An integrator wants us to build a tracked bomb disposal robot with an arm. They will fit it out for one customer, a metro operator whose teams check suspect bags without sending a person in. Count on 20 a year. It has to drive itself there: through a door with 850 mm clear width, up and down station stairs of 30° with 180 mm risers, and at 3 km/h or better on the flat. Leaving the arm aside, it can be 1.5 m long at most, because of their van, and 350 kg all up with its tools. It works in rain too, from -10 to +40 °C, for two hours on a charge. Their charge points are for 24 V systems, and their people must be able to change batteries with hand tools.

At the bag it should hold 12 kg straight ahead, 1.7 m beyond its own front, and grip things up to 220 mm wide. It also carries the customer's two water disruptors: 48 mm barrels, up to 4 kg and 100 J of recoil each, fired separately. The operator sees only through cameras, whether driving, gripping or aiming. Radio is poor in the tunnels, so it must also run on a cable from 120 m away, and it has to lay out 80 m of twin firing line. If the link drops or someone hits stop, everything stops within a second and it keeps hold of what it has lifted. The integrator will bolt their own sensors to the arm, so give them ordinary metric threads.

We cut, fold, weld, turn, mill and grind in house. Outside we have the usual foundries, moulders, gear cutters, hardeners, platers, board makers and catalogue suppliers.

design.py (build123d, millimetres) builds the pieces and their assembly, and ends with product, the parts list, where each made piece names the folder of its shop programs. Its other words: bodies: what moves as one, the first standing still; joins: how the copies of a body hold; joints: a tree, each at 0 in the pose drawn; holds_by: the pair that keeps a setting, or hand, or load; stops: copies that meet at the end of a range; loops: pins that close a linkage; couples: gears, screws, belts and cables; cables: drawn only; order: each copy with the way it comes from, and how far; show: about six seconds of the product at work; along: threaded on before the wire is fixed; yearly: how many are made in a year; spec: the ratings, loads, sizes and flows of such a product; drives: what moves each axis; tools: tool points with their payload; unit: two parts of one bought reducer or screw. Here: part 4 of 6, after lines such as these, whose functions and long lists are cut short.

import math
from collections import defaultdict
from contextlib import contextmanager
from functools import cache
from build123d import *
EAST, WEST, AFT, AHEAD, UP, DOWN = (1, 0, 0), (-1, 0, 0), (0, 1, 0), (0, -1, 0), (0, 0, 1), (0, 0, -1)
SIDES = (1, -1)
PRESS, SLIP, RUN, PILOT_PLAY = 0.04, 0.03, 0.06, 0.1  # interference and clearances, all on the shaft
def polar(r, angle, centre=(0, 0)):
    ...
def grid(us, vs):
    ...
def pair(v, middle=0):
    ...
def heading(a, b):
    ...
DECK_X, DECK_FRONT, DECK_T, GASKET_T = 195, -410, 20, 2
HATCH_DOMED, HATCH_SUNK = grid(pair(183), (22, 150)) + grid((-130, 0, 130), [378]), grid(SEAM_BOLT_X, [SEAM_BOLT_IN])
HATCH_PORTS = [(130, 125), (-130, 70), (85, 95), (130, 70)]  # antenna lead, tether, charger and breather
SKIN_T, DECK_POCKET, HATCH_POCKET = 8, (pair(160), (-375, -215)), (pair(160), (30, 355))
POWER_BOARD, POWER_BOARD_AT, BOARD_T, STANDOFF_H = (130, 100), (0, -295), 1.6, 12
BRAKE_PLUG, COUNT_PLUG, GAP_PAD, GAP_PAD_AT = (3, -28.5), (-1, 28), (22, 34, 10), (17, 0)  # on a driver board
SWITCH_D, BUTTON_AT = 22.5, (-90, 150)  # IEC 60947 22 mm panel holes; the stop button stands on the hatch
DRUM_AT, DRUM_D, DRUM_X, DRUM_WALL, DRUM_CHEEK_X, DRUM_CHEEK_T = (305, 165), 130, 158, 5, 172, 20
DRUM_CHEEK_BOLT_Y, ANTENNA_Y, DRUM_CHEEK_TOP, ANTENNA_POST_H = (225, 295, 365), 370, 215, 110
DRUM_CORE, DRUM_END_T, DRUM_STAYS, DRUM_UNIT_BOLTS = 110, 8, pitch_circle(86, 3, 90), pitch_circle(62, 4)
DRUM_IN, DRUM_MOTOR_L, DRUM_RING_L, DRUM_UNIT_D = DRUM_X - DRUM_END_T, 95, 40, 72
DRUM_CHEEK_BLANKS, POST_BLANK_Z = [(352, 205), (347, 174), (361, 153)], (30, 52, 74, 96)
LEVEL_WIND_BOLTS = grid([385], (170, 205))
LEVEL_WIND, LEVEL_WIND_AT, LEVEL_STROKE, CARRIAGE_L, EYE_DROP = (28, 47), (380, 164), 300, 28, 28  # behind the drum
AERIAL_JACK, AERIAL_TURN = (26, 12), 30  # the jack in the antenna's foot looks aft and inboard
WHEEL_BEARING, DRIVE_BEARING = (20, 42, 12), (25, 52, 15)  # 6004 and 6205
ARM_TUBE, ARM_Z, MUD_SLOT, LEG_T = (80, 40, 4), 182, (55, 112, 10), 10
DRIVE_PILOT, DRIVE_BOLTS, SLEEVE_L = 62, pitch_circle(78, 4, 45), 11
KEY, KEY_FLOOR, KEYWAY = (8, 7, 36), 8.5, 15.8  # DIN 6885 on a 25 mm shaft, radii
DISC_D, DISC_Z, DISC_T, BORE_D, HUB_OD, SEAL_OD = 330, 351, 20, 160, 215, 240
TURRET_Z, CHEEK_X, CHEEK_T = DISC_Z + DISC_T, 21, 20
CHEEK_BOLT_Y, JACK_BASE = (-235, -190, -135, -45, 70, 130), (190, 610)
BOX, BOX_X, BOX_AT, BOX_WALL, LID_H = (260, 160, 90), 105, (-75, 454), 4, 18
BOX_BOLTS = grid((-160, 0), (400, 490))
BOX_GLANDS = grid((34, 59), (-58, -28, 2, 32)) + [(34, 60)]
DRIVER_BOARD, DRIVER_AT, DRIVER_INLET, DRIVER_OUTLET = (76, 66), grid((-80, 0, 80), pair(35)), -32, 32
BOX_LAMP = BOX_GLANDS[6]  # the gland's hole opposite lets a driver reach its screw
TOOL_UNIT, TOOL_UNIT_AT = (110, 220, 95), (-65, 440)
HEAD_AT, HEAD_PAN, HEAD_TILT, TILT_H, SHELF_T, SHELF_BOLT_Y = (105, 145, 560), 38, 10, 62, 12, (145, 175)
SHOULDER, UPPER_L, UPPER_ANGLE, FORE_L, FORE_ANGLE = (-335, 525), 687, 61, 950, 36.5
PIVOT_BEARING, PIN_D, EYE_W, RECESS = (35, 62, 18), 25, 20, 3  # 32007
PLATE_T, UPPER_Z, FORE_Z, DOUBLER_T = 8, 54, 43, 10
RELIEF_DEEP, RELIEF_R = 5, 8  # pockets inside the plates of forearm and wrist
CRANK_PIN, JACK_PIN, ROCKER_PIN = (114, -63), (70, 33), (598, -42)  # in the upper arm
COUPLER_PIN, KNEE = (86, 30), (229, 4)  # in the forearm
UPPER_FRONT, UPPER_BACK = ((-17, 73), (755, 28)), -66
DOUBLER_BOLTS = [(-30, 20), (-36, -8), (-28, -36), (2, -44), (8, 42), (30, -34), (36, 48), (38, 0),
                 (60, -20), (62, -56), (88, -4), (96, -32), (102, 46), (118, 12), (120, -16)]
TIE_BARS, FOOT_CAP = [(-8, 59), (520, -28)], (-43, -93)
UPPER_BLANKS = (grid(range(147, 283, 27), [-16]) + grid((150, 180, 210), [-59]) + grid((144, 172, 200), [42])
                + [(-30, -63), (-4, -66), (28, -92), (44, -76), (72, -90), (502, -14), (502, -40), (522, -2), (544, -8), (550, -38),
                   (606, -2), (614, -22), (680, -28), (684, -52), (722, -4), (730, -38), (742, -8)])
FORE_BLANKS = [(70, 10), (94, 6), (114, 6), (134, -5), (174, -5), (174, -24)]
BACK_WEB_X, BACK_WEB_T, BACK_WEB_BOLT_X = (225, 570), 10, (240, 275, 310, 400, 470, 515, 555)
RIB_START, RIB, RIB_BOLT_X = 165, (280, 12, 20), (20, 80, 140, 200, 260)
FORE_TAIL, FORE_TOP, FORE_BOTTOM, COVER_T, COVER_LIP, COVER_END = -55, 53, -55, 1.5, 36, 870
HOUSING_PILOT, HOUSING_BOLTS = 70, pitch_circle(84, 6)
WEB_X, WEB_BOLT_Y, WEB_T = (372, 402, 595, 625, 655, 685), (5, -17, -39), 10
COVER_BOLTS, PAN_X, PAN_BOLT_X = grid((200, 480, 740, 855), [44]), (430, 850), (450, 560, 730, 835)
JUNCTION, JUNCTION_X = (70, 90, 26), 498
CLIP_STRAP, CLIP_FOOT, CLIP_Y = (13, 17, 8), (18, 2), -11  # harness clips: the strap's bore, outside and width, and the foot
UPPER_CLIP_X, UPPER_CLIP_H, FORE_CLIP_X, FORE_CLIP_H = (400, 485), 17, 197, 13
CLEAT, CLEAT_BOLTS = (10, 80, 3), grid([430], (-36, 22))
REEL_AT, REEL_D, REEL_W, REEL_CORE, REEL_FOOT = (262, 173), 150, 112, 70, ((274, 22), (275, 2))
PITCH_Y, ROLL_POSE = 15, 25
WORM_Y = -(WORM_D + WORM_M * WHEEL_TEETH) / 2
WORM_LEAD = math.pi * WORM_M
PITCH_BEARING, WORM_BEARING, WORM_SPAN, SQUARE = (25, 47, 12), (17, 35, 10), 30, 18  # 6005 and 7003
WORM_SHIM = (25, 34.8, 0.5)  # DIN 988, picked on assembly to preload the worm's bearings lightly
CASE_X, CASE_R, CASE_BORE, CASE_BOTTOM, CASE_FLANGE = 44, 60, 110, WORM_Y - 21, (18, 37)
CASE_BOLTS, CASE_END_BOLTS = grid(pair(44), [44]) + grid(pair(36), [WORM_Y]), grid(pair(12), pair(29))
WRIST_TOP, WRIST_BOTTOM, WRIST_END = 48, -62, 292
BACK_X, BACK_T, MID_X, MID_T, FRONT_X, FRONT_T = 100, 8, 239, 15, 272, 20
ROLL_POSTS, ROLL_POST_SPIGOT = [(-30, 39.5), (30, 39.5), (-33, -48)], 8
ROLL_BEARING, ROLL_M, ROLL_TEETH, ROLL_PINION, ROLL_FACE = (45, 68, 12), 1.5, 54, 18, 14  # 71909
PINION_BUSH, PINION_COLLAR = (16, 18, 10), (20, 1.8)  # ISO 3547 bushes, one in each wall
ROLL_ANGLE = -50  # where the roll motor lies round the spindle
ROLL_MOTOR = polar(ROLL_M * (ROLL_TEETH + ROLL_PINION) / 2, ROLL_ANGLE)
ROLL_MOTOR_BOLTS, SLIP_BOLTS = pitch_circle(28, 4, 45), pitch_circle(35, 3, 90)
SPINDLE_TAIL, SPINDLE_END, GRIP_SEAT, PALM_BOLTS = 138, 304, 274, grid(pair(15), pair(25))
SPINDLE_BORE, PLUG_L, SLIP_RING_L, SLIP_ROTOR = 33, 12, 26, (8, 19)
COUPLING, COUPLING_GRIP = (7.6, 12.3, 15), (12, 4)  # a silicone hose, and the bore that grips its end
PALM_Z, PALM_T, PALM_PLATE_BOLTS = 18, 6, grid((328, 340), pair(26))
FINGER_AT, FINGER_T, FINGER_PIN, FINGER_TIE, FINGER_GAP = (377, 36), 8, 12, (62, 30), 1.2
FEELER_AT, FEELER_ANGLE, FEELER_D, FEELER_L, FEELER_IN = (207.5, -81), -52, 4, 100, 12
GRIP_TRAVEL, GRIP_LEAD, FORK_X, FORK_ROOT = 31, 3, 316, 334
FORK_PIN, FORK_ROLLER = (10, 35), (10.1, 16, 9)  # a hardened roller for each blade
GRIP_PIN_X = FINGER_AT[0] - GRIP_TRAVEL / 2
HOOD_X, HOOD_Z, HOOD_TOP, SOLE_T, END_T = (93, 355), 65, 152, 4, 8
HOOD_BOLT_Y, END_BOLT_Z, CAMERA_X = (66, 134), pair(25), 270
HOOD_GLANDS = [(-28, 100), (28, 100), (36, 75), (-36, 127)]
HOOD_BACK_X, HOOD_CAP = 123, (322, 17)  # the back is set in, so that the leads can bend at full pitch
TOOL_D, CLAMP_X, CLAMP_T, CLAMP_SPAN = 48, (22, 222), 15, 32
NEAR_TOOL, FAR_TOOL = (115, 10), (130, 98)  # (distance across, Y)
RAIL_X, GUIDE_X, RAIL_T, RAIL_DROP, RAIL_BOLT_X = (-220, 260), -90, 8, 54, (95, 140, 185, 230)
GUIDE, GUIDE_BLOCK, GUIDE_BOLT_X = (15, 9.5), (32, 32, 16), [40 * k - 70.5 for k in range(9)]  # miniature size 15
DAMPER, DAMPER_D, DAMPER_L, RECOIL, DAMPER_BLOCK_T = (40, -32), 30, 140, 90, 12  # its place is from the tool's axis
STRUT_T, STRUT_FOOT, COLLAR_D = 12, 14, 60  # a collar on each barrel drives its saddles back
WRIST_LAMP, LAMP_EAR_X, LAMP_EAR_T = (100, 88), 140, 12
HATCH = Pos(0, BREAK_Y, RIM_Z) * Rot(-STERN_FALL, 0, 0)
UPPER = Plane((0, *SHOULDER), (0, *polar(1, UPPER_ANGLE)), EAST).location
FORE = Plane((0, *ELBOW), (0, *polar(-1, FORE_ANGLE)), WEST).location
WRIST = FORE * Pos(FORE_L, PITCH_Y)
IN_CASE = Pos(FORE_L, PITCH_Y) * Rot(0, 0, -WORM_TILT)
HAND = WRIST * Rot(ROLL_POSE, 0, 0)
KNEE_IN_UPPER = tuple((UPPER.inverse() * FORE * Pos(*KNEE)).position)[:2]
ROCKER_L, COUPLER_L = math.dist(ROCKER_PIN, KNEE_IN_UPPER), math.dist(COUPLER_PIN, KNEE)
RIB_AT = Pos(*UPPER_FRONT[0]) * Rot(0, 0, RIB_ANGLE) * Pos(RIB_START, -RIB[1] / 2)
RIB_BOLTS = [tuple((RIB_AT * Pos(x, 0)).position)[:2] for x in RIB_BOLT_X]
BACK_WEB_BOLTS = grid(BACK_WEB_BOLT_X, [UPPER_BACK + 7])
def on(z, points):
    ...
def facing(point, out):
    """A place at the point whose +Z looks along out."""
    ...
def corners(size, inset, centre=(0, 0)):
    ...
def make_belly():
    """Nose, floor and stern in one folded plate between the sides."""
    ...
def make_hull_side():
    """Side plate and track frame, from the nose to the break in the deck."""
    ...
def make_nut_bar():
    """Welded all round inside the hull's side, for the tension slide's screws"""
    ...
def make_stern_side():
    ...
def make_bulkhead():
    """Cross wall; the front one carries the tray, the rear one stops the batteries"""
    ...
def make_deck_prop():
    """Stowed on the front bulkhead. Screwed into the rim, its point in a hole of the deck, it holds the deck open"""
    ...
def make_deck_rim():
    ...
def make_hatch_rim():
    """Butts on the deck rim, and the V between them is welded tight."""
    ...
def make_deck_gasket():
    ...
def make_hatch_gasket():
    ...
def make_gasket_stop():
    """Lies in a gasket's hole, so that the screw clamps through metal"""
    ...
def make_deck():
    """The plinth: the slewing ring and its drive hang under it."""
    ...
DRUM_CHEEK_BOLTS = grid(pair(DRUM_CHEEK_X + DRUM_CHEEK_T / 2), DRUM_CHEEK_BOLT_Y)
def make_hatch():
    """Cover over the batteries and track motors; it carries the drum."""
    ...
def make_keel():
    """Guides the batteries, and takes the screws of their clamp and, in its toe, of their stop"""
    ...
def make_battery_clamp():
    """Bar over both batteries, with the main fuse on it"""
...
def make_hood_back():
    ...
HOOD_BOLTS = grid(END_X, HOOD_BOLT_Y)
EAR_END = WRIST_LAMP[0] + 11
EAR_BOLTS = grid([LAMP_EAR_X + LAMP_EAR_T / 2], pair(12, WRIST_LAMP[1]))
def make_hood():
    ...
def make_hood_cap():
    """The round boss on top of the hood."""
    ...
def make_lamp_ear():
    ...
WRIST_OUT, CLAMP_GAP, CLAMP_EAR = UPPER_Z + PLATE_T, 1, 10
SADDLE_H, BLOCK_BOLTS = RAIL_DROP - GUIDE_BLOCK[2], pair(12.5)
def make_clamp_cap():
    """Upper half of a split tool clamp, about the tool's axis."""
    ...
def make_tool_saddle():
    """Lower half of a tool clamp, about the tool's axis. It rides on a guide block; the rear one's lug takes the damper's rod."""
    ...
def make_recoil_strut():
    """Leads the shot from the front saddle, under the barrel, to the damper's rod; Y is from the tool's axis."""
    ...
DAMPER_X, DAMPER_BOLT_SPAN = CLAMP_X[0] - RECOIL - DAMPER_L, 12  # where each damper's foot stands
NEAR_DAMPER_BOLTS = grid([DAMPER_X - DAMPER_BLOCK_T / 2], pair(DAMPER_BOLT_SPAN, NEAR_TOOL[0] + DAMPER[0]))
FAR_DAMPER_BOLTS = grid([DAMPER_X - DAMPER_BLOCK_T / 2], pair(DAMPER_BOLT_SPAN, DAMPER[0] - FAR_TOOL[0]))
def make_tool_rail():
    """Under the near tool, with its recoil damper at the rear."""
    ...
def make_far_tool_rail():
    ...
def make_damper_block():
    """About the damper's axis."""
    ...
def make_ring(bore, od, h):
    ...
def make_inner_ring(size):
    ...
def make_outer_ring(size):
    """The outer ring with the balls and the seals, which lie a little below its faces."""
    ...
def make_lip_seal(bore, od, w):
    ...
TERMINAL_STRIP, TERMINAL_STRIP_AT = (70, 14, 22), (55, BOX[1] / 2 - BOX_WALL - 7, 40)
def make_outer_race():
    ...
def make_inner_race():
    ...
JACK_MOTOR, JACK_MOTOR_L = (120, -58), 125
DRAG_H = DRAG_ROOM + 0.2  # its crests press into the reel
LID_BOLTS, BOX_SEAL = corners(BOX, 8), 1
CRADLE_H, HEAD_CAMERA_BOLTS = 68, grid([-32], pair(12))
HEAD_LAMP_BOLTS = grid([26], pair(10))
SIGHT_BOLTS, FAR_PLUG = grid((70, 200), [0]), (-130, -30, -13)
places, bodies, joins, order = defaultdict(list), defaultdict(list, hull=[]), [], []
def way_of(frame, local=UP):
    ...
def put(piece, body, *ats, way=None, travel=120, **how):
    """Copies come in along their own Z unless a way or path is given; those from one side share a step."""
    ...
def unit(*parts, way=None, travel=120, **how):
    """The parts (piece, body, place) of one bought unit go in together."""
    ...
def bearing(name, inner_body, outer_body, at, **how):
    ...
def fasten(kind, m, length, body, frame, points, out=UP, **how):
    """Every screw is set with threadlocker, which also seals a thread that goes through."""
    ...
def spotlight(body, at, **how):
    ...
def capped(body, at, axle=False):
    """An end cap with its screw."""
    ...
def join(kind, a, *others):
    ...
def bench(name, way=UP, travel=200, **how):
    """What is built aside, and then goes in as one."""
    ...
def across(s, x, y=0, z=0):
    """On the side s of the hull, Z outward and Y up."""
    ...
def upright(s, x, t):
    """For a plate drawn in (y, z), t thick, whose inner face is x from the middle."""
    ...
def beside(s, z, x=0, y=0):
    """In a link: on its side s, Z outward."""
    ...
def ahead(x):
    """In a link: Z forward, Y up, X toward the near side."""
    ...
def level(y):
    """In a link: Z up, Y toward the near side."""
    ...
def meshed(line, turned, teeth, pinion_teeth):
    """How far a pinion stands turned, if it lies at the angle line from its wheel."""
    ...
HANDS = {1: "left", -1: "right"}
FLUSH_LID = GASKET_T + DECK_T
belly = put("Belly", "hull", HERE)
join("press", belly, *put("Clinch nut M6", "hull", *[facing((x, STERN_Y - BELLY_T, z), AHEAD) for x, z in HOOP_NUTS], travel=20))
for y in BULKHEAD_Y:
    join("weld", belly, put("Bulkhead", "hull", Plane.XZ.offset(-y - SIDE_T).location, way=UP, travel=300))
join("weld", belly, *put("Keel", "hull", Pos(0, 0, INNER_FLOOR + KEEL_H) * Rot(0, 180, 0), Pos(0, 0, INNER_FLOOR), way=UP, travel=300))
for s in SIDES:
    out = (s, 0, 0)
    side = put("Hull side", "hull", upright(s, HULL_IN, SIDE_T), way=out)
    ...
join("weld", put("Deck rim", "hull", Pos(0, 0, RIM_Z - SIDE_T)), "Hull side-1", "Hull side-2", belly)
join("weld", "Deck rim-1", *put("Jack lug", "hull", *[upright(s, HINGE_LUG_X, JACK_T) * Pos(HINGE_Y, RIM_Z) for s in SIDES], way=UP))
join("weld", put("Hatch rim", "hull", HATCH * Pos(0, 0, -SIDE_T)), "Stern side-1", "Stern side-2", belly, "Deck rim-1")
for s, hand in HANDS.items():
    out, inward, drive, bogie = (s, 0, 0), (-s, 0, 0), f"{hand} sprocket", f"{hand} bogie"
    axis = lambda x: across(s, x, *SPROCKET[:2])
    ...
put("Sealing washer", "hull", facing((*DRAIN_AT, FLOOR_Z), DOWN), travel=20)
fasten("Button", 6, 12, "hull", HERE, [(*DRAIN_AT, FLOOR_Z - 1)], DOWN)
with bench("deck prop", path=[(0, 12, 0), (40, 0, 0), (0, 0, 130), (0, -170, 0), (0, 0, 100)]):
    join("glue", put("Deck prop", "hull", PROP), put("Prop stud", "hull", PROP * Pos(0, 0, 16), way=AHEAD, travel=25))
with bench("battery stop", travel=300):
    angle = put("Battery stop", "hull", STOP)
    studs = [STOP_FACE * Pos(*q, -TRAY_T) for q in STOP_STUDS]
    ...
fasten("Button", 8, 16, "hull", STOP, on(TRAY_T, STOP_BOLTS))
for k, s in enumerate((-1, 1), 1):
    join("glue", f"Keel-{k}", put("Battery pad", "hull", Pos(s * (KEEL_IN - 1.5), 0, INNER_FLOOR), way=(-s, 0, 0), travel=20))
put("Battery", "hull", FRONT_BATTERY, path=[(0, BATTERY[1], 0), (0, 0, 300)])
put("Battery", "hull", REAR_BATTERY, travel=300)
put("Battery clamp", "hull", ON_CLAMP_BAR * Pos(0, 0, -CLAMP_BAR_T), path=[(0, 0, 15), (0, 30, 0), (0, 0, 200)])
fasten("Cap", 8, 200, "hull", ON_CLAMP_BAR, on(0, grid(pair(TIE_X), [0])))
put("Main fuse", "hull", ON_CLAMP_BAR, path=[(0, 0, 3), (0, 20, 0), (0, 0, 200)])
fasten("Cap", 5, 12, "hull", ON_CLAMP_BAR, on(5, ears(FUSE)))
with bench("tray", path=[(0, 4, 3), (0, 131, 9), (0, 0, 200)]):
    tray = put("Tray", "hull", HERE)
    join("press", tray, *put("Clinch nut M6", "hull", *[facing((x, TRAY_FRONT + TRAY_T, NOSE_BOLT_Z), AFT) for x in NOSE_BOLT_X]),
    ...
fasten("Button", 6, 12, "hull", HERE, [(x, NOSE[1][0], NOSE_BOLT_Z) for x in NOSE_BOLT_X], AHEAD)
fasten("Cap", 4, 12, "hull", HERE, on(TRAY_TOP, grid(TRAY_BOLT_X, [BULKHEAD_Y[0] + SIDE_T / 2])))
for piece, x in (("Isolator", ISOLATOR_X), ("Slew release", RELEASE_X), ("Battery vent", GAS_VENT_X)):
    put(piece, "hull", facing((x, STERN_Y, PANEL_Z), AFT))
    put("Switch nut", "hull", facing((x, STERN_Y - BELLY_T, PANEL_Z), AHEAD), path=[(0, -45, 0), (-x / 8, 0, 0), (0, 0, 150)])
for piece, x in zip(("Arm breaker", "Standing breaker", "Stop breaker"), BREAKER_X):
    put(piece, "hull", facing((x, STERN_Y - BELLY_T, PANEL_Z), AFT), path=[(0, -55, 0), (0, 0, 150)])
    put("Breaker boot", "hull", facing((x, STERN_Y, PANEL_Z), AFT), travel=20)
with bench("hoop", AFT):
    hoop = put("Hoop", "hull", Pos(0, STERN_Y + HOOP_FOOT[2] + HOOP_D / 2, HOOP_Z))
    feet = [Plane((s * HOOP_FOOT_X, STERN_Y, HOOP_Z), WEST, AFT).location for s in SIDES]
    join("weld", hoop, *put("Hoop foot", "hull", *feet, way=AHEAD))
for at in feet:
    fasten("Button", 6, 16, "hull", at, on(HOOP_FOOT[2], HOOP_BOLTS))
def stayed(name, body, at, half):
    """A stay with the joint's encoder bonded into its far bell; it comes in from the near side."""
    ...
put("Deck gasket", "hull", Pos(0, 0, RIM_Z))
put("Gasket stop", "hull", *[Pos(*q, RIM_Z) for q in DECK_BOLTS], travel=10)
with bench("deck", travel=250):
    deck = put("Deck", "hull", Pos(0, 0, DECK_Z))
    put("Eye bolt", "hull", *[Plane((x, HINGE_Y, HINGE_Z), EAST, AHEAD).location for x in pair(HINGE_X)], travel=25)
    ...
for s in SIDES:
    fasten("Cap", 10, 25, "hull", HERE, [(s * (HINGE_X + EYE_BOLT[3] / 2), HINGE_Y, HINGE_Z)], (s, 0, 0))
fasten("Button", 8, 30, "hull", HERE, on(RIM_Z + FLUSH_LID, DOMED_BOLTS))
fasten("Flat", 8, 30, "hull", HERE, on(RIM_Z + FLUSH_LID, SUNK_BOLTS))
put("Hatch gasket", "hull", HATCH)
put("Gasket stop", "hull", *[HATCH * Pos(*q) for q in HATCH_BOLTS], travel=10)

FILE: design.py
with bench("hatch", way_of(HATCH)):
    put("Hatch", "hull", HATCH * Pos(0, 0, GASKET_T))
    put("Gland", "hull", HATCH * Pos(*HATCH_PORTS[0], FLUSH_LID))
    put("Panel socket", "hull", *[HATCH * Pos(*q, FLUSH_LID) for q in HATCH_PORTS[1:3]])
    put("Breather", "hull", HATCH * Pos(*HATCH_PORTS[3], FLUSH_LID))
    put("Stop button", "hull", HATCH * Pos(*BUTTON_AT, FLUSH_LID))
    put("Switch nut", "hull", HATCH * facing((*BUTTON_AT, FLUSH_LID - SKIN_T), DOWN), travel=45)
    with bench("drum", way_of(HATCH)):
        drum = lambda s, x: HATCH * across(1, 0, *DRUM_AT) * Pos(0, 0, s * x) * Rot(0, 90 - 90 * s, 0)
        axle, keyside = put("Drum axle", "hull", drum(1, 0)), way_of(HATCH, AFT)
        put("Key 8x7x36", "hull", drum(1, DRUM_MOTOR_KEY_X) * Pos(KEY_FLOOR, 0, 0), way=keyside, travel=20)
        motor_at, ring_at = (drum(s, DRUM_IN) * Rot(180, 0, 0) for s in SIDES)
        join("glue", axle, unit(("Drum motor stator", "hull", motor_at), ("Drum motor rotor", "drum", motor_at), way=EAST, travel=150)[0],
             unit(("Drum slip ring inner", "hull", ring_at * Pos(0, 0, 2)), ("Drum slip ring outer", "drum", ring_at), way=WEST, travel=150)[0])
        for s in SIDES:
            put("Drum end", "drum", drum(s, DRUM_X))
            if s > 0:
                put("Drum stay", "drum", *[drum(1, 0) * Pos(*q) for q in DRUM_STAYS], way=WEST, travel=400)
            fasten("Flat", 6, 25, "drum", drum(s, DRUM_X), on(DRUM_END_T, DRUM_STAYS))
            fasten("Flat", 5, 25, "drum", drum(s, DRUM_X), on(DRUM_END_T, DRUM_UNIT_BOLTS))
            if s > 0:
                put("Drum tube", "drum", drum(1, 0), way=WEST, travel=400)
        put("Tether", "drum", drum(1, -DRUM_X), in_place="wound")
        for s in SIDES:
            bearing("Wheel bearing", "hull", "drum", drum(s, DRUM_X + DRUM_END_T - WHEEL_BEARING[2]))
            put("Drum spacer", "hull", drum(s, DRUM_X + DRUM_END_T))
        put("Key 5x5x16", "hull", drum(1, DRUM_KEY_X) * Pos(DRUM_KEY_FLOOR, 0, 0), way=keyside, travel=20)
        for s in SIDES:
            at = HATCH * upright(s, DRUM_CHEEK_X, DRUM_CHEEK_T)
            with bench(f"drum cheek {HANDS[s]}", (s, 0, 0)):
                put("Drum cheek", "hull", at)
                fasten("Flat", 5, 8, "hull", at, on(DRUM_CHEEK_T, DRUM_CHEEK_BLANKS))
        capped("hull", drum(1, DRUM_CHEEK_X + DRUM_CHEEK_T))
    fasten("Flat", 8, 35, "hull", HATCH, on(GASKET_T, DRUM_CHEEK_BOLTS), DOWN)
fasten("Button", 8, 30, "hull", HATCH, on(FLUSH_LID, HATCH_DOMED))
fasten("Flat", 8, 30, "hull", HATCH, on(FLUSH_LID, HATCH_SUNK))
ON_LEVEL_WIND = HATCH * Pos(0, *LEVEL_WIND_AT)
unit(("Level wind", "hull", ON_LEVEL_WIND), ("Level wind carriage", "level wind", ON_LEVEL_WIND), way=way_of(HATCH, AFT))
for s in SIDES:
    fasten("Flat", 5, 30, "hull", HATCH, [(s * (DRUM_CHEEK_X + DRUM_CHEEK_T), *q) for q in LEVEL_WIND_BOLTS], (s, 0, 0))
MAST = HATCH * Pos(DRUM_CHEEK_X + DRUM_CHEEK_T / 2, ANTENNA_Y, DRUM_CHEEK_TOP)
put("Mast stud", "hull", MAST * Pos(0, 0, 15))
put("Antenna post", "hull", MAST)
join("glue", "Antenna post-1", *put("Set screw M6x5", "hull", *[MAST * facing((0, -14, z), AHEAD) for z in POST_BLANK_Z], travel=12))  # threadlocker
AERIAL = MAST * Pos(0, 0, ANTENNA_POST_H) * Rot(0, 0, AERIAL_TURN)
put("Antenna", "hull", AERIAL)
put("Antenna plug", "hull", AERIAL * Pos(0, *AERIAL_JACK), way=way_of(AERIAL, AFT), travel=15)


# The shoulder's actuator
def actuator(name, base, eye, plug, **how):
    tail = base * Plane((*JACK_MOTOR, 0), plug, EAST).location
    return unit((f"{name.title()} actuator case", f"{name} case", base), ("Actuator rod", f"{name} rod", eye),
                ("Actuator motor", f"{name} case", tail), ("Actuator brake and encoder", f"{name} case", tail * Pos(0, 0, JACK_MOTOR_L)), **how)


CRANK = (UPPER * Pos(*CRANK_PIN)).position
SHOULDER_WAY = (CRANK - Vector(0, *JACK_BASE)).normalized()
SHOULDER_JACK = Plane((0, *JACK_BASE), SHOULDER_WAY, WEST).location
actuator("shoulder", SHOULDER_JACK, Plane(CRANK, SHOULDER_WAY, WEST).location, DOWN, way=UP, travel=200)
put("Drive sleeve", "turret", *[across(s, CHEEK_X - SLEEVE_L, *JACK_BASE) for s in SIDES], way=AFT)
put("Turret pin", "turret", across(-1, 0, *JACK_BASE))
for s in SIDES:
    capped("turret", across(s, CHEEK_X + CHEEK_T, *JACK_BASE))

# The arm is built up from its far side.
join("glue", put("Pivot shaft", "upper arm", UPPER), "Ring encoder rotor-1")
put("Cross pin", "upper arm", UPPER * Pos(*CRANK_PIN))
for s in SIDES:
    join("press", "Pivot shaft-1", bearing("Pivot bearing", "upper arm", "turret", UPPER * beside(s, CHEEK_X + CHEEK_T - PIVOT_BEARING[2]))[0])
    put("Pivot spacer", "upper arm", UPPER * beside(s, CHEEK_X + CHEEK_T))
    put("Middle sleeve", "upper arm", UPPER * beside(s, SLEEVE_Z["middle"], *CRANK_PIN))
UPPER_OUT, FORE_OUT = UPPER_Z + PLATE_T, FORE_Z + PLATE_T
ON_FAR_PLATE = FORE * Plane((JUNCTION_X, 0, FORE_Z), AFT, DOWN).location


def anchor_cap(body, at):
    put("Anchor cap", body, at * Pos(0, 0, ANCHOR_END), travel=20)
    fasten("Flat", 6, 16, body, at, [(0, 0, PLATE_T)])


def upper_side(s, name):
    """An upper arm plate, with what is screwed to it alone."""
    out = (0, 0, s)
    with bench(name.lower(), (s, 0, 0)):
        side_plate = put(name, "upper arm", UPPER * Pos(0, 0, s * UPPER_Z))
        join("glue", side_plate, put("Anchor bush", "upper arm", UPPER * beside(s, UPPER_Z, *ROCKER_PIN), way=(-s, 0, 0), travel=20))
        put("Doubler", "upper arm", UPPER * Pos(0, 0, s * (UPPER_Z - DOUBLER_T / 2) - DOUBLER_T / 2), way=(-s, 0, 0))
        put("Front rib", "upper arm", UPPER * RIB_AT * Pos(0, 0, s * (UPPER_Z - RIB[2] / 2) - RIB[2] / 2), way=(-s, 0, 0))
        fasten("Flat", 5, 16, "upper arm", UPPER, on(s * UPPER_OUT, DOUBLER_BOLTS + RIB_BOLTS), out)
        fasten("Flat", 5, 8, "upper arm", UPPER, on(s * UPPER_OUT, UPPER_BLANKS), out)
        join("glue", side_plate, *put("Harness clip", "upper arm", *[UPPER * beside(-s, -UPPER_Z, x, CLIP_Y) for x in UPPER_CLIP_X], travel=20))
        put("Foot boss", "upper arm", UPPER * beside(s, UPPER_OUT, *FOOT_CAP))
        fasten("Flat", 8, 20, "upper arm", UPPER, [(*FOOT_CAP, s * (UPPER_OUT + 12))], out)


def upper_screws(s):
    fasten("Flat", 5, 16, "upper arm", UPPER, on(s * UPPER_OUT, UPPER_SHAFT_BOLTS + BACK_WEB_BOLTS), (0, 0, s))
    fasten("Flat", 6, 16, "upper arm", UPPER, on(s * UPPER_OUT, UPPER_PINS), (0, 0, s))
    fasten("Flat", 6, 20, "upper arm", UPPER, on(s * UPPER_OUT, TIE_BARS), (0, 0, s))
    anchor_cap("upper arm", UPPER * beside(s, UPPER_Z, *ROCKER_PIN))


def forearm_side(s, name):
    """A forearm plate with its elbow bearing; s is the side in the forearm's own Z."""
    with bench(name.lower(), EAST):
        side_plate = put(name, "forearm", FORE * Pos(0, 0, s * FORE_Z))
        join("glue", side_plate, put("Anchor bush", "forearm", FORE * beside(s, FORE_Z, *COUPLER_PIN), way=(s, 0, 0), travel=20))
        join("glue", side_plate, put("Low harness clip", "forearm", FORE * beside(-s, -FORE_Z - RELIEF_DEEP, FORE_CLIP_X, CLIP_Y), travel=20))
        put("Elbow housing", "forearm", FORE * beside(s, FORE_Z), way=(s, 0, 0))
        fasten("Flat", 5, 16, "forearm", FORE, on(s * FORE_OUT, HOUSING_BOLTS), (0, 0, s))
        join("press", "Pivot shaft-2", bearing("Pivot bearing", "upper arm", "forearm", FORE * beside(s, FORE_OUT - PIVOT_BEARING[2]))[0])
        if s > 0:
            put("Junction box", "forearm", ON_FAR_PLATE)
            fasten("Cap", 4, 12, "forearm", ON_FAR_PLATE, on(4, corners(JUNCTION, 6)))
        else:
            fasten("Flat", 5, 8, "forearm", FORE, on(-FORE_OUT, FORE_BLANKS), DOWN)


def forearm_screws(s):
    fasten("Flat", 5, 16, "forearm", FORE, on(s * FORE_OUT, WEB_BOLTS + FORE_CASE_BOLTS), (0, 0, s))
    anchor_cap("forearm", FORE * beside(s, FORE_Z, *COUPLER_PIN))


upper_side(-1, "Far upper plate")
put("Cross pin", "upper arm", UPPER * Pos(*JACK_PIN))
put("Rocker pin", "upper arm", UPPER * Pos(*ROCKER_PIN))
join("glue", put("Pivot shaft", "upper arm", UPPER * Pos(UPPER_L, 0)), "Ring encoder rotor-2")
put("Tie bar", "upper arm", *[UPPER * Pos(*q) for q in TIE_BARS])
put("Back web", "upper arm", UPPER * level(UPPER_BACK + 7 - BACK_WEB_T / 2), way=EAST)
upper_screws(-1)
put("Pivot spacer", "upper arm", FORE * beside(1, FORE_OUT), way=EAST)
forearm_side(1, "Far forearm plate")
join("glue", "Elbow housing-1", stayed("Elbow stay", "forearm", FORE, FORE_Z - HOUSING_IN))
put("Forearm pin", "forearm", FORE * Pos(*COUPLER_PIN), way=EAST)
put("Forearm web", "forearm", *[FORE * ahead(x - WEB_T / 2) for x in WEB_X], way=EAST)
PITCH = FORE * IN_CASE
FORWARD, BACKWARD, TOPSIDE, UNDERSIDE = (way_of(FORE, v) for v in (EAST, WEST, AFT, AHEAD))
with bench("worm gear", EAST):
    case = put("Worm case", "forearm", PITCH)
    join("press", case, bearing("Pitch bearing", "wrist", "forearm", PITCH * beside(-1, FORE_Z - PITCH_BEARING[2]))[1])
    with bench("pitch shaft", WEST):
        put("Pitch shaft", "wrist", WRIST)
        put("Key 8x7x36", "wrist", WRIST * Pos(KEY_FLOOR, 0, 0), way=FORWARD)
        put("Worm wheel", "wrist", WRIST)
        put("Drive sleeve", "wrist", *[WRIST * beside(s, WHEEL_HUB) for s in SIDES])
    join("press", case, put("Case lid", "forearm", PITCH))
    bearing("Pitch bearing", "wrist", "forearm", PITCH * beside(1, FORE_Z - PITCH_BEARING[2]))
    WORM = {s: PITCH * Plane((0, WORM_Y, 0), AHEAD, (s, 0, 0)).location for s in SIDES}
    put("Worm", "worm", WORM[1], lead=WORM_LEAD, at=tuple(WORM[1].position))
    for s in SIDES:
        join("press", "Worm-1", bearing("Worm bearing", "worm", "forearm", WORM[s] * Pos(0, 0, WORM_SPAN))[0])
    join("press", case, "Worm bearing outer-1", "Worm bearing outer-2")
    put("Worm shim", "forearm", WORM[1] * Pos(0, 0, CASE_X - WORM_PILOT), travel=20)
    put("Worm cap", "forearm", WORM[1] * Pos(0, 0, CASE_X))
    fasten("Flat", 4, 12, "forearm", WORM[1], on(CASE_X + 5, CASE_END_BOLTS))
    PITCH_MOTOR = WORM[-1] * Pos(0, 0, CASE_X)
    unit(("Pitch gearbox", "forearm", PITCH_MOTOR), ("Pitch output", "worm", PITCH_MOTOR),
         ("Pitch motor", "forearm", PITCH_MOTOR * Pos(0, 0, 62)), ("Pitch brake and encoder", "forearm", PITCH_MOTOR * Pos(0, 0, 137) * Rot(0, 0, 180)))
    fasten("Cap", 4, 16, "forearm", PITCH_MOTOR, on(6, CASE_END_BOLTS))
forearm_screws(1)


def centring(s):
    """The sleeves on the upper arm's side s of the elbow linkage."""
    put("Middle sleeve", "upper arm", UPPER * beside(s, SLEEVE_Z["middle"], *JACK_PIN), way=EAST)
    put("Long sleeve", "upper arm", UPPER * beside(s, SLEEVE_Z["long"], *ROCKER_PIN), way=EAST)
    put("Short sleeve", "forearm", FORE * beside(-s, SLEEVE_Z["short"], *COUPLER_PIN), way=EAST)


centring(-1)
ELBOW_WAY = Rot(0, 0, heading(JACK_PIN, KNEE_IN_UPPER))
ELBOW_JACK, AT_KNEE = UPPER * Pos(*JACK_PIN) * ELBOW_WAY, UPPER * Pos(*KNEE_IN_UPPER)
LINKS = (("Rocker link", "rocker", UPPER * Pos(*ROCKER_PIN) * Rot(0, 0, heading(ROCKER_PIN, KNEE_IN_UPPER)), ROCKER_L),
         ("Coupler link", "coupler", FORE * Pos(*COUPLER_PIN) * Rot(180, 0, 0) * Rot(0, 0, -heading(COUPLER_PIN, KNEE)), COUPLER_L))
with bench("elbow linkage", EAST):
    actuator("elbow", ELBOW_JACK, AT_KNEE * ELBOW_WAY, UP)
    put("Knee pin", "coupler", AT_KNEE)
    for (piece, body, root, length), z in zip(LINKS, LINK_Z):
        for s in SIDES:
            at = root * beside(s, z)
            with bench(f"{body} link {HANDS[s]}", (s, 0, 0)):
                join("press", put(piece, body, at), *put("Link bush", body, at, at * Pos(length, 0)))
    for s in SIDES:
        capped("coupler", AT_KNEE * beside(s, KNEE_HALF))
centring(1)
forearm_side(-1, "Near forearm plate")
forearm_screws(-1)
put("Pivot spacer", "upper arm", FORE * beside(-1, FORE_OUT))
put("Forearm cover", "forearm", FORE, way=TOPSIDE)
for s in SIDES:
    fasten("Button", 4, 10, "forearm", FORE, on(s * COVER_Z, COVER_BOLTS), (0, 0, s))
upper_side(1, "Near upper plate")
upper_screws(1)
put("Forearm pan", "forearm", FORE * level(FORE_BOTTOM - COVER_T), way=UNDERSIDE, travel=30)
fasten("Button", 4, 10, "forearm", FORE * level(FORE_BOTTOM - COVER_T), on(0, PAN_BOLTS), DOWN)
put("Line cleat", "forearm", FORE * Pos(0, 0, -FORE_OUT - CLEAT[2]), way=EAST)
fasten("Button", 4, 10, "forearm", FORE, on(-FORE_OUT - CLEAT[2], CLEAT_BOLTS), DOWN)
REEL = FORE * Pos(*REEL_AT, -COVER_Z)
with bench("reel", EAST):
    put("Reel arm", "forearm", FORE * Pos(0, 0, -FORE_OUT - 10))
    put("Reel axle", "forearm", REEL)
    capped("forearm", REEL * beside(-1, 10 - COVER_T))
    put("Reel", "reel", REEL * Pos(0, 0, 3))
    put("Reel line", "reel", REEL * Pos(0, 0, 9), in_place="wound")
    put("Reel drag washer", "forearm", REEL * Pos(0, 0, REEL_END - DRAG_H))
    capped("forearm", REEL * Pos(0, 0, REEL_END))
fasten("Button", 6, 20, "forearm", FORE, on(-FORE_OUT - 10, REEL_FOOT), DOWN)

# Wrist and gripper
put("Drive sleeve", "wrist", *[WRIST * beside(s, FORE_Z) for s in SIDES])
NEAR_RAIL, FAR_RAIL = (WRIST * level(y - RAIL_DROP - RAIL_T) for _, y in (NEAR_TOOL, FAR_TOOL))
with bench("far wrist plate", WEST):
    put("Far wrist plate", "wrist", WRIST * Pos(0, 0, UPPER_Z))
    put("Far tool rail", "wrist", FAR_RAIL, way=WEST)
    fasten("Flat", 5, 16, "wrist", WRIST, on(UPPER_Z, FAR_RAIL_BOLTS), DOWN)
with bench("roll unit", EAST):
    wall = put("Front wall", "wrist", WRIST * ahead(FRONT_X))
    join("press", wall, put("Pinion bush", "wrist", WRIST * ahead(FRONT_X) * Pos(*ROLL_MOTOR), way=BACKWARD, travel=20))
    bearing("Roll bearing", "hand", "wrist", WRIST * ahead(ROLL_SEATS[1]))
    join("press", wall, put("Roll seal", "wrist", WRIST * ahead(ROLL_SEATS[1] + ROLL_BEARING[2])))
    put("Spindle", "hand", HAND * ahead(0), travel=180)
    put("Key 6x6x16", "hand", HAND * ahead(ROLL_GEAR_X + ROLL_FACE / 2) * Pos(ROLL_KEY_FLOOR, 0, 0), way=way_of(HAND, DOWN))
    put("Roll gear", "hand", HAND * ahead(ROLL_GEAR_X), way=BACKWARD, travel=150)
    put("Roll post", "wrist", *[WRIST * ahead(MID_X + MID_T) * Pos(*q) for q in ROLL_POSTS], way=BACKWARD)
    with bench("roll drive", BACKWARD):
        wall, ROLL_SEAT = put("Motor wall", "wrist", WRIST * ahead(MID_X)), WRIST * ahead(MID_X) * Pos(*ROLL_MOTOR)
        join("press", wall, put("Pinion bush", "wrist", ROLL_SEAT * Pos(0, 0, MID_T - PINION_BUSH[2]), travel=20))
        turned = ROLL_SEAT * Rot(0, 0, meshed(ROLL_ANGLE, ROLL_POSE, ROLL_TEETH, ROLL_PINION))
        unit(("Roll gearbox", "wrist", ROLL_SEAT), ("Roll output", "roll pinion", turned), ("Roll motor", "wrist", ROLL_SEAT * beside(-1, 44)),
             ("Roll brake and encoder", "wrist", ROLL_SEAT * beside(-1, 104) * Rot(0, 0, 170)), way=BACKWARD)
        fasten("Flat", 3, 20, "wrist", ROLL_SEAT, on(MID_T, ROLL_MOTOR_BOLTS))
        put("Roll pinion", "roll pinion", turned * Pos(0, 0, ROLL_GEAR_X - MID_X))
    fasten("Cap", 5, 45, "wrist", WRIST * ahead(MID_X), on(0, ROLL_POSTS), DOWN)
    bearing("Roll bearing", "hand", "wrist", WRIST * ahead(ROLL_SEATS[0]), way=BACKWARD, travel=150)
    put("Lock nut", "hand", HAND * ahead(ROLL_SEATS[0]) * beside(-1, 0), travel=150)
    unit(("Grip motor", "hand", HAND * ahead(GRIP_SEAT)), ("Grip screw", "grip screw", HAND * ahead(GRIP_SEAT - 12)),
         ("Grip nut", "fork", HAND * ahead(FORK_X)), travel=170)
    put("Palm", "hand", HAND * ahead(0))
    fasten("Cap", 5, 16, "hand", HAND * ahead(0), on(PALM_FACE, [(v, u) for u, v in PALM_BOLTS]))
    with bench("slip ring", BACKWARD):
        put("Back wall", "wrist", WRIST * ahead(BACK_X))
        slip = unit(("Slip ring stator", "wrist", WRIST * ahead(BACK_X + BACK_T)),
                    ("Slip ring rotor", "hand", WRIST * ahead(BACK_X + BACK_T + 14)))
        fasten("Cap", 3, 8, "wrist", WRIST * ahead(BACK_X + BACK_T), on(3, SLIP_BOLTS))
        hose = put("Slip ring coupling", "hand", HAND * ahead(SPINDLE_TAIL + PLUG_L - COUPLING[2]), travel=20)
        join("press", hose, slip[1], put("Spindle plug", "hand", HAND * ahead(SPINDLE_TAIL)))
    put("Set screw M4x4", "hand", HAND * ahead(SPINDLE_TAIL + PLUG_L / 2) * facing(((SPINDLE_BORE - RUN) / 2 + 4, 0, 0), EAST), travel=10)
with bench("near wrist plate", EAST):
    put("Near wrist plate", "wrist", WRIST * Pos(0, 0, -UPPER_Z))
    put("Tool rail", "wrist", NEAR_RAIL, way=EAST)
    fasten("Flat", 5, 16, "wrist", WRIST, on(-UPPER_Z, NEAR_RAIL_BOLTS))
for s in SIDES:
    fasten("Flat", 5, 16, "wrist", WRIST, on(s * WRIST_OUT, WALL_BOLTS), (0, 0, s))
    capped("wrist", WRIST * beside(s, WRIST_OUT))
put("Wrist pan", "wrist", WRIST * level(WRIST_BOTTOM - COVER_T), way=UNDERSIDE, travel=30)
fasten("Button", 4, 10, "wrist", WRIST * level(WRIST_BOTTOM - COVER_T), on(0, WRIST_PAN_BOLTS), DOWN)
FACE_SIDE = {s: way_of(HAND, (0, 0, s)) for s in SIDES}
UPPER_PIVOT, LOWER_PIVOT = HAND * Pos(*FINGER_AT), HAND * Rot(180, 0, 0) * Pos(*FINGER_AT)
ROLLERS = {k: HAND * Pos(GRIP_PIN_X, 0, k * (FORK_ROLLER[2] + 0.05) - FORK_ROLLER[2] / 2) for k in (0, *SIDES)}
with bench("fingers", FORWARD):
    fork = put("Fork", "fork", HAND * Rot(90, 0, 0))
    with bench("upper finger", FORWARD, 250):
        finger = put("Finger", "upper finger", UPPER_PIVOT)
        join("press", finger, put("Finger hub", "upper finger", UPPER_PIVOT * Pos(0, 0, -HUB_HALF)))
        put("Fork roller", "fork", ROLLERS[0], travel=20)
    with bench("lower finger", way_of(HAND, AHEAD), 250):
        hub = put("Finger hub", "lower finger", LOWER_PIVOT * Pos(0, 0, -HUB_HALF))
        blades = [put("Finger", "lower finger", LOWER_PIVOT * Pos(0, 0, s * BLADE_PITCH), way=FACE_SIDE[-s]) for s in SIDES]
        join("press", hub, *blades)
        join("press", put("Finger tie", "lower finger", LOWER_PIVOT * Pos(*FINGER_TIE, -13)), *blades)
        for s in SIDES:
            put("Fork roller", "fork", ROLLERS[s], way=FACE_SIDE[s], travel=20)
    join("press", fork, put("Fork pin", "fork", HAND * Pos(GRIP_PIN_X, 0, -FORK_PIN[1] / 2)))
join("glue", fork, "Grip nut-1")  # threadlocker: this thread carries the lead screw's torque both ways
for s in SIDES:
    palm_plate = put("Palm plate", "hand", HAND * beside(s, PALM_Z), travel=20)
    fasten("Flat", 5, 16, "hand", HAND, on(s * (PALM_Z + PALM_T), PALM_PLATE_BOLTS), (0, 0, s))
join("press", palm_plate, *put("Finger pin", "hand", *[HAND * Pos(*q) for q in FINGER_PIVOTS], way=FACE_SIDE[-1], travel=55))
join("glue", finger, put("Feeler", "upper finger", UPPER_PIVOT * facing((*polar(-FEELER_IN, FEELER_ANGLE, FEELER_AT), 0), (*polar(1, FEELER_ANGLE), 0)), travel=20))

# Wrist camera, lamp and tools. Hood, ends, sole, wrist plates, walls and pan close one dry room; a sealant that stays soft lies in their seams.
SOLE = WRIST * level(WRIST_TOP)
with bench("camera box", TOPSIDE):
    put("Camera sole", "wrist", SOLE)
    put("Hood back", "wrist", WRIST * ahead(HOOD_BACK_X), way=TOPSIDE)
    bezel = put("Window frame", "wrist", WRIST * ahead(HOOD_X[1] - END_T), way=TOPSIDE)
    join("glue", bezel, put("Window", "wrist", WRIST * ahead(HOOD_X[1] - END_T - 3), way=TOPSIDE))
    fasten("Flat", 4, 10, "wrist", SOLE, on(0, END_BOLTS), DOWN)
fasten("Flat", 4, 10, "wrist", SOLE, on(SOLE_T, SOLE_BOLTS))

put("Gland", "wrist", *[WRIST * ahead(HOOD_BACK_X) * beside(-1, 0, *q) for q in HOOD_GLANDS], travel=15)
put("Wrist camera", "wrist", SOLE * Pos(CAMERA_X, 0, SOLE_T))
fasten("Cap", 4, 8, "wrist", SOLE, on(SOLE_T + 3, CAMERA_BOLTS))
with bench("hood", TOPSIDE):
    ON_HOOD = WRIST * facing((HOOD_CAP[0], HOOD_TOP, HOOD_CAP[1]), AFT)
    join("press", put("Hood", "wrist", WRIST), *put("Clinch nut M4", "wrist", *[WRIST * Pos(*q, -HOOD_IN) for q in EAR_BOLTS], travel=20),
         put("Clinch nut M6", "wrist", ON_HOOD * beside(-1, COVER_T), travel=20))
    put("Hood cap", "wrist", ON_HOOD, travel=20)
    fasten("Flat", 6, 16, "wrist", ON_HOOD, [(0, 0, 10)])
for s in SIDES:
    fasten("Button", 4, 8, "wrist", WRIST, on(s * HOOD_Z, HOOD_BOLTS), (0, 0, s))


def tool_mount(side, at, rail, tool_at, damper_bolts):
    """A tool in two clamps on a linear guide. Its collar drives saddles and strut into the damper, whose gas brings it back."""
    body, (across_by, _) = f"{side} tool", at
    guide, stations = rail * Pos(0, across_by, RAIL_T), [WRIST * ahead(x) * Pos(*at) for x in CLAMP_X]
    unit(("Guide rail", "wrist", guide), *[("Guide block", body, guide * Pos(x, 0)) for x in CLAMP_MID], travel=30)
    fasten("Cap", 3, 12, "wrist", guide, on(GUIDE[1] - 4.5, grid(GUIDE_BOLT_X, [0])))
    saddles = put("Tool saddle", body, *stations, way=TOPSIDE, travel=40)
    fasten("Cap", 3, 12, body, guide, on(GUIDE_BLOCK[2] + 9, grid(CLAMP_MID, BLOCK_BOLTS)), travel=40)
    foot = WRIST * ahead(DAMPER_X) * Pos(*at) * Pos(*DAMPER)
    with bench(f"{side} damper", TOPSIDE):
        put("Damper block", "wrist", foot * Pos(0, 0, -DAMPER_BLOCK_T))
        unit(("Recoil damper", "wrist", foot), ("Recoil damper rod", body, foot))
        fasten("Flat", 8, 25, "wrist", foot, [(0, 0, -DAMPER_BLOCK_T)], DOWN)
    fasten("Flat", 6, 20, "wrist", rail, on(0, damper_bolts), DOWN)
    put("Recoil strut", body, WRIST * level(at[1] + DAMPER[1]) * Pos(CLAMP_X[0] + CLAMP_T, across_by), travel=40)
    fasten("Cap", 6, 40, body, foot, [(0, 0, DAMPER_L + RECOIL + CLAMP_T + STRUT_FOOT)])
    fasten("Flat", 4, 25, body, stations[1], [(0, DAMPER[1], CLAMP_T)])
    tool = put(body.capitalize(), body, tool_at, way=TOPSIDE)
    caps = put("Clamp cap", body, *[q * Rot(0, 0, 90) for q in stations], way=TOPSIDE)
    for q in stations:
        fasten("Cap", 5, 20, body, q, [(u, CLAMP_EAR, CLAMP_T / 2) for u in pair(CLAMP_SPAN)], AFT)
    join("clamp", tool, *saddles, *caps)
    return tool


NEAR, FAR = WRIST * ahead(0) * Pos(*NEAR_TOOL), WRIST * Pos(0, FAR_TOOL[1], FAR_TOOL[0])
# Each tool's plug is pushed in by hand and latches
tool = tool_mount("near", NEAR_TOOL, NEAR_RAIL, NEAR, NEAR_DAMPER_BOLTS)
join("press", tool, put("Tool plug", "near tool", NEAR * beside(-1, 82)))
tool = tool_mount("far", (-FAR_TOOL[0], FAR_TOOL[1]), FAR_RAIL, FAR, FAR_DAMPER_BOLTS)
join("press", tool, put("Tool plug", "far tool", FAR * facing(FAR_PLUG, WEST) * Pos(0, 0, -10)))
put("Sight camera", "far tool", FAR * level(32))
fasten("Cap", 5, 12, "far tool", FAR * level(32), on(5, SIGHT_BOLTS))
EAR = WRIST * ahead(LAMP_EAR_X)
put("Lamp ear", "wrist", EAR, way=EAST)
fasten("Cap", 4, 50, "wrist", WRIST, on(-EAR_END, EAR_BOLTS), DOWN)
spotlight("wrist", EAR * Pos(*WRIST_LAMP, LAMP_EAR_T), way=EAST)
fasten("Cap", 8, 25, "wrist", EAR, [(*WRIST_LAMP, 0)], DOWN)


# Turret boxes and camera
IN_DRIVER_BOX = Plane.YZ.offset(BOX_X).location * Pos(*BOX_AT)
put("Box stand", "turret", *[Pos(CHEEK_X + CHEEK_T, y + 7.5, 0) * Rot(90, 0, 0) for y, _ in BOX_BOLTS[::2]], way=EAST)
put("Driver box", "turret", IN_DRIVER_BOX)
with bench("board plate", EAST):
    plate = put("Board plate", "turret", IN_DRIVER_BOX * Pos(0, 0, BOX_WALL))
    join("press", plate, *put("Standoff", "turret", *[IN_DRIVER_BOX * Pos(*q, BOX_WALL) for q in DRIVER_POSTS], way=WEST))
join("glue", plate, "Driver box-1")  # bedded in sealant; with the sealing washers that closes the box's screw holes
put("Sealing washer", "turret", *[IN_DRIVER_BOX * Pos(*q, BOX_WALL + 2) for q in IN_BOX])
fasten("Cap", 6, 90, "turret", IN_DRIVER_BOX, on(BOX_WALL + 3, IN_BOX), travel=170)
join("glue", plate, *put("Gap pad", "turret", *[IN_DRIVER_BOX * Pos(*q, BOX_WALL + 2) * Pos(*GAP_PAD_AT) for q in DRIVER_AT]))
put("Driver board", "turret", *[IN_DRIVER_BOX * Pos(*q, BOX_WALL + STANDOFF_H) for q in DRIVER_AT])
fasten("Button", 3, 6, "turret", IN_DRIVER_BOX, on(BOX_WALL + STANDOFF_H + BOARD_T, DRIVER_POSTS))
join("glue", "Driver box-1", put("Terminal strip", "turret", IN_DRIVER_BOX * Pos(*TERMINAL_STRIP_AT), path=[(0, 0, -5), (100, 0, 0)]))
ON_BOX_FRONT = IN_DRIVER_BOX * facing((-BOX[0] / 2, BOX_LAMP[1], BOX_LAMP[0]), WEST)
join("glue", "Driver box-1", spotlight("turret", ON_BOX_FRONT, way=EAST))  # bedded in sealant round its screw and its lead
fasten("Button", 8, 16, "turret", ON_BOX_FRONT, [(0, 0, -BOX_WALL)], DOWN)
put("Gland", "turret", *[IN_DRIVER_BOX * facing((BOX[0] / 2, v, z), EAST) for z, v in BOX_GLANDS], travel=15)
put("Driver box seal", "turret", IN_DRIVER_BOX * Pos(0, 0, BOX[2] - LID_H - BOX_SEAL))
put("Driver box lid", "turret", IN_DRIVER_BOX * Pos(0, 0, BOX[2] - LID_H))
fasten("Cap", 5, 25, "turret", IN_DRIVER_BOX, on(BOX[2] - 6, LID_BOLTS))
ON_FAR_CHEEK = across(-1, CHEEK_X + CHEEK_T, *TOOL_UNIT_AT) * Rot(0, 0, 90)
put("Tool output unit", "turret", ON_FAR_CHEEK)
fasten("Cap", 4, 16, "turret", ON_FAR_CHEEK, on(4, corners(TOOL_UNIT, 6)))
HEAD = Pos(*HEAD_AT) * Rot(0, 0, HEAD_PAN)
CRADLE = HEAD * Pos(0, 0, TILT_H) * Rot(0, HEAD_TILT, 0)
with bench("camera head"):
    unit(("Pan and tilt base", "turret", Pos(*HEAD_AT)), ("Pan and tilt neck", "camera neck", HEAD),
         ("Pan and tilt cradle", "camera", CRADLE))
    with bench("camera", way_of(CRADLE)):
        put("Turret camera", "camera", CRADLE * Pos(0, 0, CRADLE_H))
        put("Camera lamp", "camera", CRADLE * Pos(0, 0, CRADLE_H), way=way_of(CRADLE, DOWN))
        fasten("Cap", 5, 12, "camera", CRADLE, on(CRADLE_H - 4, HEAD_LAMP_BOLTS), DOWN)
    fasten("Cap", 5, 16, "camera", CRADLE, on(CRADLE_H - 6, HEAD_CAMERA_BOLTS), DOWN)
fasten("Cap", 5, 20, "turret", Pos(*HEAD_AT), on(-SHELF_T, HEAD_BOLTS), DOWN)

if __name__ == "__main__":
    assembly = Compound(children=[
        *[at * make_belly() for at in places["Belly"]],  # Belly
        *[at * make_hull_side() for at in places["Hull side"]],  # Hull side
        *[at * make_stern_side() for at in places["Stern side"]],  # Stern side
        *[at * make_bulkhead() for at in places["Bulkhead"]],  # Bulkhead
        *[at * make_deck_prop() for at in places["Deck prop"]],  # Deck prop
        *[at * make_keel() for at in places["Keel"]],  # Keel
        *[at * make_nut_bar() for at in places["Nut bar"]],  # Nut bar
        *[at * make_deck_rim() for at in places["Deck rim"]],  # Deck rim
        *[at * make_hatch_rim() for at in places["Hatch rim"]],  # Hatch rim
        *[at * make_axle_boss() for at in places["Axle boss"]],  # Axle boss
        *[at * make_jack_lug() for at in places["Jack lug"]],  # Jack lug
        *[at * make_bogie_arm() for at in places["Bogie arm"]],  # Bogie arm
        *[at * make_bogie_leg() for at in places["Bogie leg"]],  # Bogie leg
        *[at * make_bogie_stop() for at in places["Bogie stop"]],  # Bogie stop
        *[at * make_deck_gasket() for at in places["Deck gasket"]],  # Deck gasket
        *[at * make_hatch_gasket() for at in places["Hatch gasket"]],  # Hatch gasket
        *[at * make_gasket_stop() for at in places["Gasket stop"]],  # Gasket stop
        *[at * make_deck() for at in places["Deck"]],  # Deck
        *[at * make_hatch() for at in places["Hatch"]],  # Hatch
        *[at * make_battery_clamp() for at in places["Battery clamp"]],  # Battery clamp
        *[at * make_battery_stop() for at in places["Battery stop"]],  # Battery stop
        *[at * make_tray() for at in places["Tray"]],  # Tray
        *[at * make_power_board() for at in places["Power board"]],  # Power board
        *[at * make_driver_board() for at in places["Driver board"]],  # Driver board
        *[at * make_hoop() for at in places["Hoop"]],  # Hoop
        *[at * make_hoop_foot() for at in places["Hoop foot"]],  # Hoop foot
        *[at * make_drum_cheek() for at in places["Drum cheek"]],  # Drum cheek
        *[at * make_drum_tube() for at in places["Drum tube"]],  # Drum tube
        *[at * make_drum_end() for at in places["Drum end"]],  # Drum end
        *[at * make_drum_stay() for at in places["Drum stay"]],  # Drum stay
        *[at * make_drum_axle() for at in places["Drum axle"]],  # Drum axle
        *[at * make_drum_spacer() for at in places["Drum spacer"]],  # Drum spacer
        *[at * make_antenna_post() for at in places["Antenna post"]],  # Antenna post
        *[at * make_road_wheel() for at in places["Road wheel"]],  # Road wheel
        *[at * make_bogie_wheel() for at in places["Bogie wheel"]],  # Bogie wheel
        *[at * make_top_roller() for at in places["Top roller"]],  # Top roller
        *[at * make_stub_axle() for at in places["Stub axle"]],  # Stub axle
        *[at * make_idler_axle() for at in places["Idler axle"]],  # Idler axle
        *[at * make_axle_cap() for at in places["Axle cap"]],  # Axle cap
        *[at * make_pin_cap() for at in places["Pin cap"]],  # Pin cap
        *[at * make_wheel_spacer() for at in places["Wheel spacer"]],  # Wheel spacer
        *[at * make_wheel_tube() for at in places["Wheel tube"]],  # Wheel tube
        *[at * make_drive_sleeve() for at in places["Drive sleeve"]],  # Drive sleeve
        *[at * make_tension_slide() for at in places["Tension slide"]],  # Tension slide
        *[at * make_rocker() for at in places["Rocker"]],  # Rocker
        *[at * make_bogie_axle() for at in places["Bogie axle"]],  # Bogie axle
        *[at * make_drive_housing() for at in places["Drive housing"]],  # Drive housing
        *[at * make_drive_shaft() for at in places["Drive shaft"]],  # Drive shaft
        *[at * make_sprocket_hub() for at in places["Sprocket hub"]],  # Sprocket hub
        *[at * make_sprocket() for at in places["Sprocket"]],  # Sprocket
        *[at * make_sprocket_cheek() for at in places["Sprocket cheek"]],  # Sprocket cheek
        *[at * make_turret_gear() for at in places["Turret gear"]],  # Turret gear
        *[at * make_turret_pinion() for at in places["Turret pinion"]],  # Turret pinion
        *[at * make_slew_plate() for at in places["Slew plate"]],  # Slew plate
        *[at * make_slew_post() for at in places["Slew post"]],  # Slew post
        *[at * make_turret_hub() for at in places["Turret hub"]],  # Turret hub
        *[at * make_turret_disc() for at in places["Turret disc"]],  # Turret disc
        *[at * make_near_cheek() for at in places["Near cheek"]],  # Near cheek
        *[at * make_far_cheek() for at in places["Far cheek"]],  # Far cheek
        *[at * make_box_stand() for at in places["Box stand"]],  # Box stand
        *[at * make_board_plate() for at in places["Board plate"]],  # Board plate
        *[at * make_camera_shelf() for at in places["Camera shelf"]],  # Camera shelf
        *[at * make_pivot_shaft() for at in places["Pivot shaft"]],  # Pivot shaft
        *[at * make_pivot_spacer() for at in places["Pivot spacer"]],  # Pivot spacer
        *[at * make_shoulder_stay() for at in places["Shoulder stay"]],  # Shoulder stay
        *[at * make_elbow_stay() for at in places["Elbow stay"]],  # Elbow stay
        *[at * make_cross_pin() for at in places["Cross pin"]],  # Cross pin
        *[at * make_rocker_pin() for at in places["Rocker pin"]],  # Rocker pin
        *[at * make_forearm_pin() for at in places["Forearm pin"]],  # Forearm pin
        *[at * make_anchor_bush() for at in places["Anchor bush"]],  # Anchor bush
        *[at * make_anchor_cap() for at in places["Anchor cap"]],  # Anchor cap
        *[at * make_turret_pin() for at in places["Turret pin"]],  # Turret pin
        *[at * make_knee_pin() for at in places["Knee pin"]],  # Knee pin
        *[at * make_tie_bar() for at in places["Tie bar"]],  # Tie bar
        *[at * make_long_sleeve() for at in places["Long sleeve"]],  # Long sleeve
        *[at * make_middle_sleeve() for at in places["Middle sleeve"]],  # Middle sleeve
        *[at * make_short_sleeve() for at in places["Short sleeve"]],  # Short sleeve
        *[at * make_rocker_link() for at in places["Rocker link"]],  # Rocker link
        *[at * make_coupler_link() for at in places["Coupler link"]],  # Coupler link
        *[at * make_near_upper_plate() for at in places["Near upper plate"]],  # Near upper plate
        *[at * make_far_upper_plate() for at in places["Far upper plate"]],  # Far upper plate
        *[at * make_doubler() for at in places["Doubler"]],  # Doubler
        *[at * make_foot_boss() for at in places["Foot boss"]],  # Foot boss
        *[at * make_back_web() for at in places["Back web"]],  # Back web
        *[at * make_front_rib() for at in places["Front rib"]],  # Front rib
        *[at * make_far_forearm_plate() for at in places["Far forearm plate"]],  # Far forearm plate
        *[at * make_near_forearm_plate() for at in places["Near forearm plate"]],  # Near forearm plate
        *[at * make_elbow_housing() for at in places["Elbow housing"]],  # Elbow housing
        *[at * make_forearm_web() for at in places["Forearm web"]],  # Forearm web
        *[at * make_forearm_cover() for at in places["Forearm cover"]],  # Forearm cover
        *[at * make_forearm_pan() for at in places["Forearm pan"]],  # Forearm pan
        *[at * make_line_cleat() for at in places["Line cleat"]],  # Line cleat
        *[at * make_reel_arm() for at in places["Reel arm"]],  # Reel arm
        *[at * make_reel_axle() for at in places["Reel axle"]],  # Reel axle
        *[at * make_reel() for at in places["Reel"]],  # Reel
        *[at * make_worm_case() for at in places["Worm case"]],  # Worm case
        *[at * make_case_lid() for at in places["Case lid"]],  # Case lid
        *[at * make_worm_cap() for at in places["Worm cap"]],  # Worm cap
        *[at * make_worm() for at in places["Worm"]],  # Worm
        *[at * make_worm_wheel() for at in places["Worm wheel"]],  # Worm wheel
        *[at * make_pitch_shaft() for at in places["Pitch shaft"]],  # Pitch shaft
        *[at * make_far_wrist_plate() for at in places["Far wrist plate"]],  # Far wrist plate
        *[at * make_near_wrist_plate() for at in places["Near wrist plate"]],  # Near wrist plate
        *[at * make_back_wall() for at in places["Back wall"]],  # Back wall
        *[at * make_motor_wall() for at in places["Motor wall"]],  # Motor wall
        *[at * make_roll_post() for at in places["Roll post"]],  # Roll post
        *[at * make_front_wall() for at in places["Front wall"]],  # Front wall
        *[at * make_wrist_pan() for at in places["Wrist pan"]],  # Wrist pan
        *[at * make_spindle() for at in places["Spindle"]],  # Spindle
        *[at * make_spindle_plug() for at in places["Spindle plug"]],  # Spindle plug
        *[at * make_roll_gear() for at in places["Roll gear"]],  # Roll gear
        *[at * make_roll_pinion() for at in places["Roll pinion"]],  # Roll pinion
        *[at * make_palm() for at in places["Palm"]],  # Palm
        *[at * make_palm_plate() for at in places["Palm plate"]],  # Palm plate
        *[at * make_fork() for at in places["Fork"]],  # Fork
        *[at * make_fork_pin() for at in places["Fork pin"]],  # Fork pin
        *[at * make_fork_roller() for at in places["Fork roller"]],  # Fork roller
        *[at * make_finger() for at in places["Finger"]],  # Finger
        *[at * make_finger_pin() for at in places["Finger pin"]],  # Finger pin
        *[at * make_finger_hub() for at in places["Finger hub"]],  # Finger hub
        *[at * make_camera_sole() for at in places["Camera sole"]],  # Camera sole
        *[at * make_window_frame() for at in places["Window frame"]],  # Window frame
        *[at * make_hood_back() for at in places["Hood back"]],  # Hood back
        *[at * make_hood() for at in places["Hood"]],  # Hood
        *[at * make_hood_cap() for at in places["Hood cap"]],  # Hood cap
        *[at * make_lamp_ear() for at in places["Lamp ear"]],  # Lamp ear
        *[at * make_clamp_cap() for at in places["Clamp cap"]],  # Clamp cap
        *[at * make_tool_saddle() for at in places["Tool saddle"]],  # Tool saddle
        *[at * make_recoil_strut() for at in places["Recoil strut"]],  # Recoil strut
        *[at * make_tool_rail() for at in places["Tool rail"]],  # Tool rail
        *[at * make_far_tool_rail() for at in places["Far tool rail"]],  # Far tool rail
        *[at * make_damper_block() for at in places["Damper block"]],  # Damper block
        *[at * make_belt() for at in places["Track belt"]],  # Track belt
        *[at * make_inner_ring(WHEEL_BEARING) for at in places["Wheel bearing inner"]],  # Wheel bearing inner

        *[at * make_outer_ring(WHEEL_BEARING) for at in places["Wheel bearing outer"]],  # Wheel bearing outer
        *[at * make_inner_ring(DRIVE_BEARING) for at in places["Drive bearing inner"]],  # Drive bearing inner
        *[at * make_outer_ring(DRIVE_BEARING) for at in places["Drive bearing outer"]],  # Drive bearing outer
        *[at * make_inner_ring(PITCH_BEARING) for at in places["Pitch bearing inner"]],  # Pitch bearing inner
        *[at * make_outer_ring(PITCH_BEARING) for at in places["Pitch bearing outer"]],  # Pitch bearing outer
        *[at * make_inner_ring(PIVOT_BEARING) for at in places["Pivot bearing inner"]],  # Pivot bearing inner
        *[at * make_outer_ring(PIVOT_BEARING) for at in places["Pivot bearing outer"]],  # Pivot bearing outer
        *[at * make_inner_ring(WORM_BEARING) for at in places["Worm bearing inner"]],  # Worm bearing inner
        *[at * make_outer_ring(WORM_BEARING) for at in places["Worm bearing outer"]],  # Worm bearing outer
        *[at * make_ring(*WORM_SHIM) for at in places["Worm shim"]],  # Worm shim
        *[at * make_inner_ring(ROLL_BEARING) for at in places["Roll bearing inner"]],  # Roll bearing inner
        *[at * make_outer_ring(ROLL_BEARING) for at in places["Roll bearing outer"]],  # Roll bearing outer
        *[at * make_outer_race() for at in places["Slewing ring outer"]],  # Slewing ring outer
        *[at * make_inner_race() for at in places["Slewing ring inner"]],  # Slewing ring inner
        *[at * make_lip_seal(32, 52, 7) for at in places["Drive seal"]],  # Drive seal
        *[at * make_lip_seal(HUB_OD, SEAL_OD, 12) for at in places["Turret seal"]],  # Turret seal
        *[at * make_lip_seal(52, 68, 6) for at in places["Roll seal"]],  # Roll seal
        *[at * make_ring(20 + RUN, 23, LEG_T) for at in places["Bogie bush"]],  # Bogie bush
